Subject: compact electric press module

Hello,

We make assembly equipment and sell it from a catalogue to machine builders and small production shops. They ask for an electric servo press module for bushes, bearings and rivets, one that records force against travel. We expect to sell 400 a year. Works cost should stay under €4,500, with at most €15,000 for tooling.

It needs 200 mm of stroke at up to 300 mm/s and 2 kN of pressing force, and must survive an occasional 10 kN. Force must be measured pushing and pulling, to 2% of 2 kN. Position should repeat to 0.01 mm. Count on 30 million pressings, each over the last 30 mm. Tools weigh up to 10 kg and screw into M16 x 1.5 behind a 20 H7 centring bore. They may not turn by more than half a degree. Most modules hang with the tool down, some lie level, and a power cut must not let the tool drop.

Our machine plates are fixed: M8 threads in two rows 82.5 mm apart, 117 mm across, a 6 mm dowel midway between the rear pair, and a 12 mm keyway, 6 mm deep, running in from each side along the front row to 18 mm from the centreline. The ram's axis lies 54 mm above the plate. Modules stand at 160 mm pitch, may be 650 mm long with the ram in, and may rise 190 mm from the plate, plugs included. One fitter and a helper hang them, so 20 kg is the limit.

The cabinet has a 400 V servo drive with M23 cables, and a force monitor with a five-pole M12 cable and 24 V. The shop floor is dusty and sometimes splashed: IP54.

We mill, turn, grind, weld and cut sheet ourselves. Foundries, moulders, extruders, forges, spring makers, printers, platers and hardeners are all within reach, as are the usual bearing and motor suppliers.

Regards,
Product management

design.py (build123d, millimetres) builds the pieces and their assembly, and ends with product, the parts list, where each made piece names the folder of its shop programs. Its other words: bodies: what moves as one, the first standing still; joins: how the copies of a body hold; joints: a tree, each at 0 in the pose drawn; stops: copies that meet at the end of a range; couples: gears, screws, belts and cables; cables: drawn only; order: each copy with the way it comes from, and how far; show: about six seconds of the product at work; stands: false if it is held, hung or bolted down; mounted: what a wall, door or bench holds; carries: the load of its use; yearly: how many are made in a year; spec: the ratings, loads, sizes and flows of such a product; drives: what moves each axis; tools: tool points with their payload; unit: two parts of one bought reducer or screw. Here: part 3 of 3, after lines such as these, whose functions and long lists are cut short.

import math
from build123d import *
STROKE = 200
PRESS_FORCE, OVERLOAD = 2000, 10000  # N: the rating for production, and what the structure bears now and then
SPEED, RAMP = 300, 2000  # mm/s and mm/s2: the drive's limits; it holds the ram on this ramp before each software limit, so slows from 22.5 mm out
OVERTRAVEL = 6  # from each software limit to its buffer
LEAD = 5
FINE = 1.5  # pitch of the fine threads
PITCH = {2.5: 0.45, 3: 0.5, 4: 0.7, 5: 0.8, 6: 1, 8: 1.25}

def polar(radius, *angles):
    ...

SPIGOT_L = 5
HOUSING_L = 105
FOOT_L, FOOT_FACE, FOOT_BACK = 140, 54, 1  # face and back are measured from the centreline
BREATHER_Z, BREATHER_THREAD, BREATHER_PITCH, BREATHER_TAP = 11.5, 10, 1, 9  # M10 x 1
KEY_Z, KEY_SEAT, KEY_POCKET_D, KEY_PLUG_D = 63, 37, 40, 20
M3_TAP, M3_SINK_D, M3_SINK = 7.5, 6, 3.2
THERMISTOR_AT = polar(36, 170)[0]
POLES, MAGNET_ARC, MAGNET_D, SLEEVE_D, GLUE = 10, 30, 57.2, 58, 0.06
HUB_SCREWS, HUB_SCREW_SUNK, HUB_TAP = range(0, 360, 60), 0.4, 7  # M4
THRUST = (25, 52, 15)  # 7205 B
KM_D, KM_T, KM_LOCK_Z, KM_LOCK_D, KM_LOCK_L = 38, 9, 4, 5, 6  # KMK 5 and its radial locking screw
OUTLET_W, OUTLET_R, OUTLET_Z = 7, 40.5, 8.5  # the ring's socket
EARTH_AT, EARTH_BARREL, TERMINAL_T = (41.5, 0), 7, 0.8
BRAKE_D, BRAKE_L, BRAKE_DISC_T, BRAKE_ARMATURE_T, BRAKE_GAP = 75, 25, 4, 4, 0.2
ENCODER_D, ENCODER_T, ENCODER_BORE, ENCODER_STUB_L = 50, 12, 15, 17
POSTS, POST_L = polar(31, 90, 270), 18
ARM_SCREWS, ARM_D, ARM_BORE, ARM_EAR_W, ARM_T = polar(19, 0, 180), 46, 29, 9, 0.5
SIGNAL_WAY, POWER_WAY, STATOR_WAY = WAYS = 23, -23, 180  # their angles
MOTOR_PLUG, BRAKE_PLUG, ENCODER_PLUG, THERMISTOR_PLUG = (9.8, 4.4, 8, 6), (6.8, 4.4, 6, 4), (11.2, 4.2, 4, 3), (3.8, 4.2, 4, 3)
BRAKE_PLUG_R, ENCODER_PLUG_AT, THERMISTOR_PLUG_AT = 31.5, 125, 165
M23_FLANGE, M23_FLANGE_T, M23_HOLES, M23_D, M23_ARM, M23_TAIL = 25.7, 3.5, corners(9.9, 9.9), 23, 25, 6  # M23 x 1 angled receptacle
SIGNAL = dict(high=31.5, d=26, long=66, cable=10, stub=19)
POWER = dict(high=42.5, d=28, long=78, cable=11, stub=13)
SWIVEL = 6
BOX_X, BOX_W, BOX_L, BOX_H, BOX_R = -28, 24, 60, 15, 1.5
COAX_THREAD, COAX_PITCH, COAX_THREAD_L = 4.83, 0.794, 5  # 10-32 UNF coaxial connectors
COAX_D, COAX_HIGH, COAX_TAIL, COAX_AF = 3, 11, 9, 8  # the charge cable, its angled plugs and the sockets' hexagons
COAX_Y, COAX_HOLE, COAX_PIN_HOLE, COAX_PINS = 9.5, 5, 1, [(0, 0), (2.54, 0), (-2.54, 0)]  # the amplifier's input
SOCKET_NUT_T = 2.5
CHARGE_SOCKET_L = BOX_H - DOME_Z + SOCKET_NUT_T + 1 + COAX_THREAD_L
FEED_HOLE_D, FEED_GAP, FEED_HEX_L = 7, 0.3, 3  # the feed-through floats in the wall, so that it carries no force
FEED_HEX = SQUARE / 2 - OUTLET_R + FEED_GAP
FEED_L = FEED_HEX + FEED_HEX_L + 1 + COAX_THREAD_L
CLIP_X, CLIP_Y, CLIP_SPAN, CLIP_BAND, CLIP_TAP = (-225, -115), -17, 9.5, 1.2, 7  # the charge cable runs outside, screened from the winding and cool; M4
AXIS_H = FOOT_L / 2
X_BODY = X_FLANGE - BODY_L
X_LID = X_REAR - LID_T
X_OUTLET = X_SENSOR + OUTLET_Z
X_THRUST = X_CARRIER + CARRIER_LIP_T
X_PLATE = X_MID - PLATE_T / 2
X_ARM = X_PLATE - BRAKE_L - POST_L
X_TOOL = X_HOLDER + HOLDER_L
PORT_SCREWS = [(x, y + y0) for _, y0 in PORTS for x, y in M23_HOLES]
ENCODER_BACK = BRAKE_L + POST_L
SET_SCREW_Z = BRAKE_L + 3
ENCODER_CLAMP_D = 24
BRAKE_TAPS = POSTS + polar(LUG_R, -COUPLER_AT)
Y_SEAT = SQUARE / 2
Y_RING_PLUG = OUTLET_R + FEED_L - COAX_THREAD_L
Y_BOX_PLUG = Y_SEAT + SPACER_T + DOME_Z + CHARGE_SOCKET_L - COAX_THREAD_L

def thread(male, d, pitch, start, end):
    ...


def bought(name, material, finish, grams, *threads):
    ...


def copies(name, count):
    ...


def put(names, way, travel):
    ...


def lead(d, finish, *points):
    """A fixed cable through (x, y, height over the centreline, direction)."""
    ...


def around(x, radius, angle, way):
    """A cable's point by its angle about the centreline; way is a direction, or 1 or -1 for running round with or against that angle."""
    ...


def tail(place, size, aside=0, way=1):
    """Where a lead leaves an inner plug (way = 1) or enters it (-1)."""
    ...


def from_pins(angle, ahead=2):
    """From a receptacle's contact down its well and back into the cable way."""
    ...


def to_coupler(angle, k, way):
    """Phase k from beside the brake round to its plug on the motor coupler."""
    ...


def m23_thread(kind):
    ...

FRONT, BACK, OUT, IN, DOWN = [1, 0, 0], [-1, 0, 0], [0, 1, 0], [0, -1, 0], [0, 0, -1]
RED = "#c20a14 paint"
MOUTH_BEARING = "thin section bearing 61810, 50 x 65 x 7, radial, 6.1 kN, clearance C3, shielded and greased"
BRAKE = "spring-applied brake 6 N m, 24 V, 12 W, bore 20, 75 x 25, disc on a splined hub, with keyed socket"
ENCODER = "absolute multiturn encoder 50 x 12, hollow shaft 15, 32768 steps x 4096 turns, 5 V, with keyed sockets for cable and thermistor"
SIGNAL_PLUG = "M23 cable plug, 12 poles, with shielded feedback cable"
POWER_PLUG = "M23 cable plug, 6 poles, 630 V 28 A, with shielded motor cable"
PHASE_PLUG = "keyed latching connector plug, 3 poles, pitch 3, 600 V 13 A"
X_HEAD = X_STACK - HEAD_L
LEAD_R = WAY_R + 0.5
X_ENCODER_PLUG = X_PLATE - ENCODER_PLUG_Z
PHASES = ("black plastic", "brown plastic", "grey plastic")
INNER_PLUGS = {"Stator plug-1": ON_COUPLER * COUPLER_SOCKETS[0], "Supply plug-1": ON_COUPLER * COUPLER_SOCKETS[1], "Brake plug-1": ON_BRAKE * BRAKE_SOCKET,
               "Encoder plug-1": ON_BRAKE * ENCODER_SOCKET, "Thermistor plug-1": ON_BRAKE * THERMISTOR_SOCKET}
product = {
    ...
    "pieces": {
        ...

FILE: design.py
        "Front bearing inner ring": bought(MOUTH_BEARING, "bearing steel", "ground steel", 21),
        "Front bearing balls": bought(MOUTH_BEARING, "bearing steel", "bright steel", 7),
        "Wave spring": bought("wave spring washer for bearing 61810, 64.4 x 59 x 0.6, free height 5.5, 100 N", "spring steel", "bright steel", 2.5),
        "Shaft nut": bought("bearing lock nut KMK 5 with built-in lock, M25 x 1.5, 38 x 9", "steel C45", "blackened steel", 34, thread(False, THRUST[0], FINE, 0, KM_T),
                            thread(False, KM_LOCK_D, PITCH[KM_LOCK_D], (KM_D / 2, 0, KM_LOCK_Z), (THRUST[0] / 2, 0, KM_LOCK_Z))),
        "Force ring": bought("piezoelectric quartz force sensor ring 74 x 62 x 12, 4 pC/N, 60 kN, with 10-32 socket", "stainless steel and quartz", "stainless steel", 110,
                             thread(False, COAX_THREAD, COAX_PITCH, (OUTLET_R, 0, OUTLET_Z), (OUTLET_R - COAX_THREAD_L, 0, OUTLET_Z))),
        "Preload spring": bought("disc spring 73 x 62.2 x 3 with contact flats, to drawing, free height 4, 13000 N at 3.5", "spring steel", "blackened spring steel", 27),
        "Brake body": bought(BRAKE, "mild steel S235", "zinc steel", 360, *[thread(False, 3, PITCH[3], (*p, BRAKE_L), (*p, BRAKE_L - M3_TAP)) for p in BRAKE_TAPS]),
        "Brake coil": bought(BRAKE, "copper, potted", "copper", 80),
        "Brake armature": bought(BRAKE, "mild steel S235", "nitrided grey steel", 105),
        "Brake disc": bought(BRAKE, "steel disc with linings", "black linings", 25),
        "Brake hub": bought(BRAKE, "steel C45", "blackened steel", 58),
        "Brake key": bought("parallel key DIN6885 A 6 x 6 x 14, steel C45", "steel C45", "bright steel", 3.6),
        "Encoder body": bought(ENCODER, "aluminium", "black plastic", 55, *[thread(False, 3, PITCH[3], (*p, ENCODER_BACK), (*p, ENCODER_BACK - 6)) for p in ARM_SCREWS]),
        "Encoder shaft": bought(ENCODER, "stainless steel", "stainless steel", 35, thread(False, 3, PITCH[3], (ENCODER_CLAMP_D / 2, 0, SET_SCREW_Z), (ENCODER_BORE / 2, 0, SET_SCREW_Z))),
        "Standoff": bought("male-female hexagon standoff M3 x 18 + 6, 5.5 across flats, brass", "brass", "nickel", 3.5, thread(True, 3, PITCH[3], -6, 0), thread(False, 3, PITCH[3], POST_L, POST_L - 7)),
        "Motor coupler": bought("keyed connector coupler, 3 poles, pitch 3, 600 V 13 A, with fixing lug", "PA6-GF30 V0, brass contacts", "black plastic", 2.5),
        "Stator plug": bought(PHASE_PLUG, "PA6 V0, bronze contacts", "black plastic", 0.9),
        "Supply plug": bought(PHASE_PLUG, "PA6 V0, bronze contacts", "black plastic", 0.9),
        "Brake plug": bought("keyed latching connector plug, 2 poles, pitch 3, 250 V 5 A", "PA6 V0, bronze contacts", "black plastic", 0.5),
        "Encoder plug": bought("keyed latching connector plug, 8 poles, pitch 1.25, 50 V 1 A", "PA6 V0, bronze contacts", "white plastic", 0.4),
        "Thermistor plug": bought("keyed latching connector plug, 2 poles, pitch 1.25, 50 V 1 A", "PA6 V0, bronze contacts", "white plastic", 0.1),
        "Earth washer": bought("spring lock washer M4, DIN 127 B, 4.1 x 7.6 x 0.9", "zinc steel", "zinc steel", 0.186),
        "Earth terminal": bought("bare ring terminal 1.5 mm2, M4, bent 90 degrees", "copper", "tin", 0.8),
        "Signal receptacle": bought("M23 angled swivel receptacle, 12 poles, flange 25.7 with seal, IP67", "zinc", RED, 70, m23_thread(SIGNAL)),
        "Power receptacle": bought("M23 angled swivel receptacle, 6 poles, 630 V 28 A, flange 25.7 with seal, IP67", "zinc", RED, 80, m23_thread(POWER)),
        "Signal plug": bought(SIGNAL_PLUG, "brass, nickel plated", "nickel", 95, thread(False, M23_D, 1, 0, 8)),
        "Signal cable end": bought(SIGNAL_PLUG, "polyurethane", "#55a12b plastic", 5),
        "Power plug": bought(POWER_PLUG, "brass, nickel plated", "nickel", 125, thread(False, M23_D, 1, 0, 8)),
        "Power cable end": bought(POWER_PLUG, "polyurethane", "#4f8585 plastic", 6),
        "Force socket": bought("circular connector M12 A, 5 pins, panel, rear mount with seal, for a board, 60 V, 4 A, the 24 V supply's inlet", "brass, nickel plated", "nickel", 12, thread(True, 12, 1, 0, 14)),
        "Socket nut": bought("hex lock nut M12x1, 15 across flats, 2.5 high", "brass", "nickel", 1.9, thread(False, 12, 1, 0, SOCKET_NUT_T)),
        "Charge socket": bought("coaxial connector 10-32, 2 poles, panel, rear mount with seal, for a board, PTFE-insulated", "stainless steel", "stainless steel", 2.5,
                                thread(True, COAX_THREAD, COAX_PITCH, 0, CHARGE_SOCKET_L)),
        "Charge socket nut": bought("hex lock nut 10-32, 8 across flats, 2.5 high", "brass", "nickel", 0.8, thread(False, COAX_THREAD, COAX_PITCH, 0, SOCKET_NUT_T)),
        "Reed relay": bought("reed relay, single in line, 1 make contact, coil 12 V 700 ohm, insulation 1e12 ohm", "epoxy", "black plastic", 1),
        "Feed-through": bought("coaxial connector 10-32, 2 poles, feed-through with seal for a 7 mm hole, PTFE-insulated", "stainless steel", "stainless steel", 5,
                               thread(True, COAX_THREAD, COAX_PITCH, 1 - COAX_THREAD_L, 0), thread(True, COAX_THREAD, COAX_PITCH, FEED_HEX + FEED_HEX_L, FEED_L)),
        "Charge plug": bought("coaxial connector plug 10-32, 2 poles, angled, sealed, on low-noise PTFE cable", "stainless steel", "stainless steel", 3,
                              thread(False, COAX_THREAD, COAX_PITCH, 0, COAX_THREAD_L)),
        "Cable bush": bought("slit oval snap bush 14 x 8, a grommet for a 6 mm wall", "PA6", "black plastic", 0.15),

        "Cable clip": bought("nylon P-clip 3 mm, 10 wide, M4, black", "PA6", "black plastic", 0.5),
        "Box spacer": bought("round spacer M3 x 2, bore 3.2, outside 6, nylon", "PA6", "white plastic", 0.05),
        "Grease nipple": bought("grease nipple M6, DIN 71412 A, straight", "zinc steel", "zinc steel", 3.1, thread(True, 6, 1, -5.5, 0)),
        "Breather": bought("breather vent M10 x 1 with sintered filter, bore 6", "brass", "brass", 9, thread(True, BREATHER_THREAD, BREATHER_PITCH, -7, 0)),
        "Wiper": bought("rod wiper 40 x 48 x 4, with a keyway lip to drawing", "polyurethane rubber", "#2f6fb0 rubber", 2.5),
        "Circlip": bought("shaft circlip DIN 471 15 x 1, groove 14.3 x 1.1", "spring steel", "blackened spring steel", 0.7),
        "O-ring": {"bought": "ORING 92x1.5"},
        "Flange O-ring": {"bought": "ORING 72x2"},
        "Key O-ring": {"bought": "ORING 20x1.5"},
        "Port O-ring": {"bought": "ORING 17x1.5"},
        "Dowel": {"bought": "ISO2338 4x12"},
        "Stator pin": {"bought": "ISO2338 4x8"},
        # Screws and ring nuts that have no lock of their own go in with medium threadlocker, which is not listed as a join
        "Corner screw": {"bought": "ISO4762 M8x30", "finish": RED},
        "Flange screw": {"bought": "ISO4762 M5x20"},
        "Section screw": {"bought": "ISO4762 M5x35"},
        "Cover screw": {"bought": "ISO4762 M4x30"},
        "Lid screw": bought("low head socket screw DIN 7984 M4 x 10", "steel", RED, 1.6, thread(True, 4, PITCH[4], -10, 0)),
        "Hub screw": {"bought": "ISO10642 M4x10"},
        "Drawbolt": {"bought": "ISO4762 M8x90"},
        "Nut set screw": {"bought": "ISO4026 M4x5"},
        "Shaft nut set screw": {"bought": "ISO4026 M5x6"},  # it presses a threaded insert on the shaft, which is not drawn
        "Encoder set screw": {"bought": "ISO4026 M3x4"},
        "Key screw": {"bought": "ISO4762 M4x12"},
        "Cap screw": {"bought": "ISO4762 M3x12"},
        "Brake flange screw": {"bought": "ISO4762 M4x14"},
        "Earth screw": {"bought": "ISO4762 M4x6"},
        "Brake screw": {"bought": "ISO4762 M4x30"},
        "Arm screw": {"bought": "ISO7380 M3x5"},
        "Coupler screw": {"bought": "ISO4762 M3x8"},
        "Clip screw": {"bought": "ISO7380 M4x8"},
        "Base screw": {"bought": "ISO7380 M3x10", "finish": RED},
        "Receptacle screw": {"bought": "ISO4762 M3x8", "finish": RED},
        "Board screw": {"bought": "ISO4762 M2.5x5"},
        "Box screw": {"bought": "ISO4762 M3x20", "finish": RED},
    },
    "bodies": {
        "frame": ["Motor body-1"],
        "ram": ["Ram-1", "Ball nut-1", "Nut set screw-1", "Lock nut-1", "Nose-1", "Tool holder-1"],
        "rotor": ["Rotor hub-1", "Rotor tube-1", *copies("Rotor magnet", POLES), "Magnet sleeve-1", *copies("Hub screw", len(HUB_SCREWS)), "Ball screw-1", "Drawbolt-1", "Rear buffer-1",
                  "Tip support-1", "Circlip-1", *copies("Thrust bearing inner ring", 2), "Front bearing inner ring-1", "Shaft nut-1", "Brake key-1", "Brake disc-1",
                  "Brake hub-1", "Magnet cage-1", "Thrust washer-1", "Shaft nut set screw-1", "Encoder shaft-1", "Encoder set screw-1"],
    },
    "joins": [
        ["Stator stack-1", "Motor body-1", "press"],  # shrunk into the body at 130 C
        ["Stator pin-1", "Motor body-1", "press"],
        *[[bush, "Guide housing-1", "press"] for bush in copies("Guide bush", 2)],
        ["Labyrinth ring-1", "End flange-1", "press"],
        ["Front bearing inner ring-1", "Rotor tube-1", "press"],
        ["Rear buffer-1", "Rotor hub-1", "glue"],
        ["Thrust washer-1", "Rear buffer-1", "glue"],
        ["Magnet cage-1", "Rotor tube-1", "glue"],
        ["Circlip-1", "Ball screw-1", "snap"],
        *[[bush, "Brake flange-1", "snap"] for bush in copies("Cable bush", len(WAYS))],
        ["Force socket-1", "Amplifier board-1", "solder"],
        ["Charge socket-1", "Amplifier board-1", "solder"],
        ["Reed relay-1", "Amplifier board-1", "solder"],
        *[[name, socket, "snap"] for name, socket in zip(INNER_PLUGS, ("Motor coupler-1", "Motor coupler-1", "Brake body-1", "Encoder body-1", "Encoder body-1"))],
        *[[pin, "Motor body-1", "press"] for pin in copies("Dowel", 2)],
        *[[ring, "Rotor hub-1", "press"] for ring in copies("Thrust bearing inner ring", 2)],
        *[[row, other, "glue"] for row in copies("Rotor magnet", POLES) for other in ("Rotor tube-1", "Magnet sleeve-1")],
    ],
    "joints": [
        {"name": "ram", "type": "slide", "on": "frame", "moves": "ram", "at": [KEY_Z, 0, AXIS_H], "axis": FRONT, "range": [-OVERTRAVEL, STROKE + OVERTRAVEL]},
        {"name": "rotor", "type": "hinge", "on": "frame", "moves": "rotor", "at": [X_THRUST + THRUST[2], 0, AXIS_H], "axis": FRONT},
    ],
    "stops": [
        {"joint": "ram", "at": -OVERTRAVEL, "between": ["Ball nut-1", "Thrust washer-1"]},
        {"joint": "ram", "at": STROKE + OVERTRAVEL, "between": ["Ram-1", "Stop washer-1"]},
    ],
    "couples": [{"follows": "rotor", "drive": "ram", "ratio": -360 / LEAD, "between": ["Ball screw-1", "Ball nut-1"], "unit": True}],
    # What motor and screw can give: 4 N m lasting and 12 N m peak on a 5 mm lead, at 90% efficiency; 3,600 rpm. The monitor ends a pressing at PRESS_FORCE at most.
    "drives": [{"joint": "ram", "by": ["Stator stack-1", "Rotor magnet-1"], "rated": 4500, "peak": 13500, "speed": SPEED, "brake": True}],
    "tools": [{"on": "Tool holder-1", "at": [X_TOOL, 0, AXIS_H], "payload_kg": 10}],
    # Supply rails, all from the control cabinet:
    #   400 V three-phase, 3.3 A lasting and 10 A peak, from the servo drive: power receptacle (28 A), three leads of 1 mm2, supply plug, coupler (13 A), stator plug, winding.
    #   Earth: power receptacle, 1.5 mm2, ring terminal with a screw of its own on the brake flange.
    #   24 V, 0.5 A, from the drive's brake output: power receptacle, twin lead, brake plug, brake coil.
    #   5 V, 0.15 A, from the drive's feedback input: signal receptacle, shielded cable, encoder plug, encoder. The thermistor plugs into the encoder, which reports its temperature.
    #   24 V, 0.03 A, from the force monitor: M12 socket, amplifier board, which returns -4.5 to 4.5 V and takes Reset and Range; charge cable (core and screen), feed-through, force ring.
    #   The cabinet holds the fuses. Its stop button acts in two channels, as stop category 1: the drive brakes on RAMP, and 0.2 s later its torque and the brake's supply are cut.
    #   If the mains or the drive fails, the brake closes at once and stops the ram within OVERTRAVEL.
    # The inner plugs pass through the wells and cable ways; each lead's bow behind the brake is the slack to pull its plug.
    "cables": [
        *[lead(2, colour, *from_pins(angle), *to_coupler(angle, k, -1)) for k, colour in enumerate(PHASES) for angle in [POWER_WAY - 6.6 + 3.2 * k]],
        *[lead(2, colour, around(X_HEAD, LEAD_R - 3, angle, BACK), around(X_BODY + SPIGOT_L + 2, LEAD_R, angle, BACK), *to_coupler(angle, k, 1))
          for k, colour in enumerate(PHASES) for angle in [STATOR_WAY + 5.5 - 3.5 * k]],
        lead(2, "#9ab52a plastic", *from_pins(POWER_WAY + 6.7), around(X_PLATE - 7, LEAD_R, POWER_WAY + 6.7, BACK), around(X_PLATE - 16, EARTH_AT[0], -3, 1), (X_PLATE - 7, EARTH_AT[0], EARTH_BARREL, FRONT)),
        lead(2.4, "red plastic", *from_pins(POWER_WAY + 3.2), around(X_ARM + 12, LEAD_R, POWER_WAY + 3.2, BACK), around(X_ARM + 4, 35.7, -11, [0, -0.45, 0.89]),
             tail(INNER_PLUGS["Brake plug-1"], BRAKE_PLUG, way=-1)),
        lead(4, "black rubber", *from_pins(SIGNAL_WAY), around(X_ENCODER_PLUG + 14, LEAD_R, SIGNAL_WAY, BACK),
             *[around(X_ENCODER_PLUG, LEAD_R + 1.5, angle, 1) for angle in (SIGNAL_WAY + 19, 72, ENCODER_PLUG_AT - 23)], tail(INNER_PLUGS["Encoder plug-1"], ENCODER_PLUG, way=-1)),
        lead(2, "white plastic", (X_HEAD, *THERMISTOR_AT, BACK), *[around(x, LEAD_R, STATOR_WAY - 5, BACK) for x in (X_BODY + SPIGOT_L + 2, X_ENCODER_PLUG + 11)],
             tail(INNER_PLUGS["Thermistor plug-1"], THERMISTOR_PLUG, way=-1)),
        lead(COAX_D, "#2b8a4a plastic", (X_OUTLET + COAX_TAIL, Y_RING_PLUG + COAX_HIGH, 0, FRONT), *[(x, Y_SEAT + CLIP_BAND + COAX_D / 2, CLIP_Y, FRONT) for x in (CLIP_X[0] - 6, CLIP_X[1] + 6)],
             (BOX_X - COAX_TAIL, Y_BOX_PLUG + COAX_HIGH, -COAX_Y, FRONT)),
        lead(0.7, "steel", (HOUSING_L, 38.5, 20, [1, 0.08, 0]), (190, 45.7, 20, [1, 0.06, 0]), (210, 34, 20, [0.45, -0.9, 0])),
    ],
    "order": [
        {"put": ["Motor body-1"]},
        put(["Stator stack-1", "Stator winding-1", "Thermistor-1"], BACK, 190),
        put("Stator pin-1", DOWN, 20),
        put("Dowel-1", BACK, 20),
        put("Dowel-2", FRONT, 20),
        put("O-ring-3", BACK, 20),
        put("O-ring-4", FRONT, 20),
        {"group": "drive", "steps": [
            {"put": ["Rotor hub-1"]},
            put("Rear buffer-1", FRONT, 20),
            put("Thrust washer-1", FRONT, 20),
            put(["Ball screw-1", "Ball nut-1"], FRONT, 60),
            put("Drawbolt-1", BACK, 100),
            put("Tip support-1", FRONT, 30),
            put("Circlip-1", FRONT, 20),
            put("Ram-1", FRONT, 260),
            put("Nut set screw-1", OUT, 20),
            {"group": "rotor", "steps": [
                {"put": ["Rotor tube-1"]},
                put("Magnet cage-1", FRONT, 250),
                *[put(name, [0, *polar(1, 360 / POLES * k + MAGNET_ARC / 2)[0]], 20) for k, name in enumerate(copies("Rotor magnet", POLES))],
                put("Magnet sleeve-1", FRONT, 250),  # then balanced by shallow drillings in the tube's two ends, which are not drawn
            ]},
            put("@rotor", FRONT, 410),
            *[put(name, [0, *polar(1, angle)[0]], 20) for name, angle in zip(copies("Hub screw", len(HUB_SCREWS)), HUB_SCREWS)],
            {"group": "thrust pair", "steps": [
                {"put": ["Bearing carrier-1"]},
                *[put([f"Thrust bearing {part}-{k}" for part in ("outer ring", "inner ring", "balls")], FRONT, 50) for k in (1, 2)],
                put("Ring nut-1", FRONT, 20),
            ]},
            put("@thrust pair", BACK, 110),
            put("Shaft nut-1", BACK, 70),
            put("Shaft nut set screw-1", OUT, 25),
            put("Force ring-1", BACK, 100),
            put("Seat ring-1", BACK, 100),
            put("Intermediate section-1", BACK, 110),
            put("Feed-through-1", OUT, 25),  # it clocks the force ring
            put("Seat ring-2", BACK, 80),
            put("Preload spring-1", BACK, 80),
            put("Preload nut-1", BACK, 80),
        ]},
        # On a guided slide, with 0.3 mm foil strips lining the stator's bore against the magnets' pull; the strips are drawn out at the front once the front bearing is on.
        # The stator's two plugs go ahead through their cable way and are drawn along.
        put("@drive", BACK, 420),
        put(copies("Section screw", 4), BACK, 70),
        put([f"Front bearing {part}-1" for part in ("outer ring", "inner ring", "balls")], FRONT, 160),  # pressed on by its inner ring
        {"group": "end flange", "steps": [
            {"put": ["End flange-1"]},
            put("Labyrinth ring-1", FRONT, 20),
            put("Wave spring-1", BACK, 20),
            put("Flange O-ring-1", FRONT, 20),
        ]},
        put("@end flange", FRONT, 160),
        put(copies("Flange screw", 4), FRONT, 40),
        {"group": "guide", "steps": [
            {"put": ["Guide housing-1"]},
            put("Guide bush-1", BACK, 60),
            put("Guide bush-2", FRONT, 40),
            put("Front buffer-1", BACK, 30),
            put("Stop washer-1", BACK, 20),
            put("Grease nipple-1", OUT, 20),
            put("Breather-1", OUT, 20),
        ]},
        put("@guide", FRONT, 140),
        put(copies("Corner screw", 4), BACK, 40),
        put("Key O-ring-1", OUT, 20),
        put("Guide key-1", OUT, 40),
        put(copies("Key screw", 2), OUT, 30),
        put("Wiper-1", FRONT, 30),
        put("Wiper cap-1", FRONT, 30),
        put(copies("Cap screw", 4), FRONT, 30),
        put("Brake flange-1", BACK, 60),
        put(copies("Brake flange screw", 4), BACK, 30),
        put(copies("Cable bush", len(WAYS)), BACK, 20),
        put("Earth terminal-1", BACK, 20),
        put("Earth washer-1", BACK, 20),
        put("Earth screw-1", BACK, 20),
        put("Brake key-1", OUT, 15),
        put([f"Brake {part}-1" for part in ("body", "coil", "armature", "disc", "hub")], BACK, 60),
        put(copies("Brake screw", 3), BACK, 40),
        put(copies("Standoff", 2), BACK, 20),
        put(["Encoder body-1", "Encoder shaft-1"], BACK, 40),
        put("Encoder set screw-1", OUT, 30),
        put("Torque arm-1", BACK, 20),
        put(copies("Arm screw", 4), BACK, 20),
        put("Motor coupler-1", BACK, 30),
        put("Coupler screw-1", BACK, 30),
        put("Charge plug-1", OUT, 20),
        {"group": "connectors", "steps": [
            {"put": ["Connector base-1"]},
            put(["Signal receptacle-1", "Power receptacle-1"], OUT, 30),
            *[{"put": [name], "path": [[0, 9, 0], [math.copysign(60, x), 0, 0]]} for name, (x, _) in zip(copies("Receptacle screw", 8), PORT_SCREWS)],
            put(copies("Port O-ring", 2), IN, 20),
        ]},
        put("@connectors", OUT, 20),
        put(copies("Base screw", 3), OUT, 20),
        *[put(name, list(Plane(place).z_dir), 10) for name, place in INNER_PLUGS.items()],
        {"group": "rear cover", "steps": [
            {"put": ["Rear section-1"]},
            put("O-ring-2", FRONT, 20),
            put("O-ring-1", BACK, 20),
        ]},
        put("@rear cover", BACK, 60),
        put(copies("Cover screw", 4), BACK, 70),
        put("Lid-1", BACK, 20),
        put(copies("Lid screw", 4), BACK, 20),
        {"group": "amplifier", "steps": [
            {"put": ["Amplifier box-1"]},
            put("Force socket-1", IN, 40),
            put("Socket nut-1", OUT, 20),
            put("Charge socket-1", IN, 40),
            put("Charge socket nut-1", OUT, 20),
            {"group": "board", "steps": [
                {"put": ["Amplifier board-1"]},
                put("Reed relay-1", IN, 10),
            ]},
            put("@board", IN, 20),
            put(copies("Board screw", 2), IN, 20),
        ]},
        put("Box gasket-1", OUT, 20),
        put(copies("Box spacer", 2), OUT, 20),
        put("@amplifier", OUT, 20),
        put(copies("Box screw", 2), OUT, 30),
        put("Charge plug-2", OUT, 20),
        put(copies("Cable clip", 2), OUT, 20),
        put(copies("Clip screw", 2), OUT, 20),
        {"group": "nose", "steps": [
            {"put": ["Nose-1"]},
            put("Lock nut-1", BACK, 60),
            put("Tool holder-1", FRONT, 50),
        ]},
        put("@nose", FRONT, 50),
        put(["Signal plug-1", "Signal cable end-1"], [polar(1, SWIVEL)[0][0], 0, polar(1, SWIVEL)[0][1]], 30),
        put(["Power plug-1", "Power cable end-1"], [polar(1, SWIVEL)[0][0], 0, polar(1, SWIVEL)[0][1]], 30),
    ],
    "show": [
        {"move": {"ram": 0.85 * STROKE}, "seconds": 1.5},
        {"move": {"ram": STROKE}, "seconds": 2, "steady": True},
        {"move": {"ram": STROKE}, "seconds": 0.7},
        {"move": {"ram": 0}, "seconds": 1.8},
    ],
    "carries": [{"on": ["Tool holder-1"], "newtons": PRESS_FORCE, "way": BACK}],
    "stands": False,
    "mounted": ["Guide housing-1"],
    "spec": {
        "grams": 15500,
        "size": [X_TOOL - X_LID, None, FOOT_L],
        "volts": 400,
        "ip": 54,
        "work": [{"drive": "ram", "by": "motor", "out": "ram", "travel": STROKE, "newtons": PRESS_FORCE, "rated": 4500}],
        "loads": [{"on": "Tool holder-1", "newtons": OVERLOAD, "way": BACK, "at": [X_TOOL, 0, AXIS_H]}],
        "mates": [["Tool holder-1", "M16x1.5"]],
    },
}
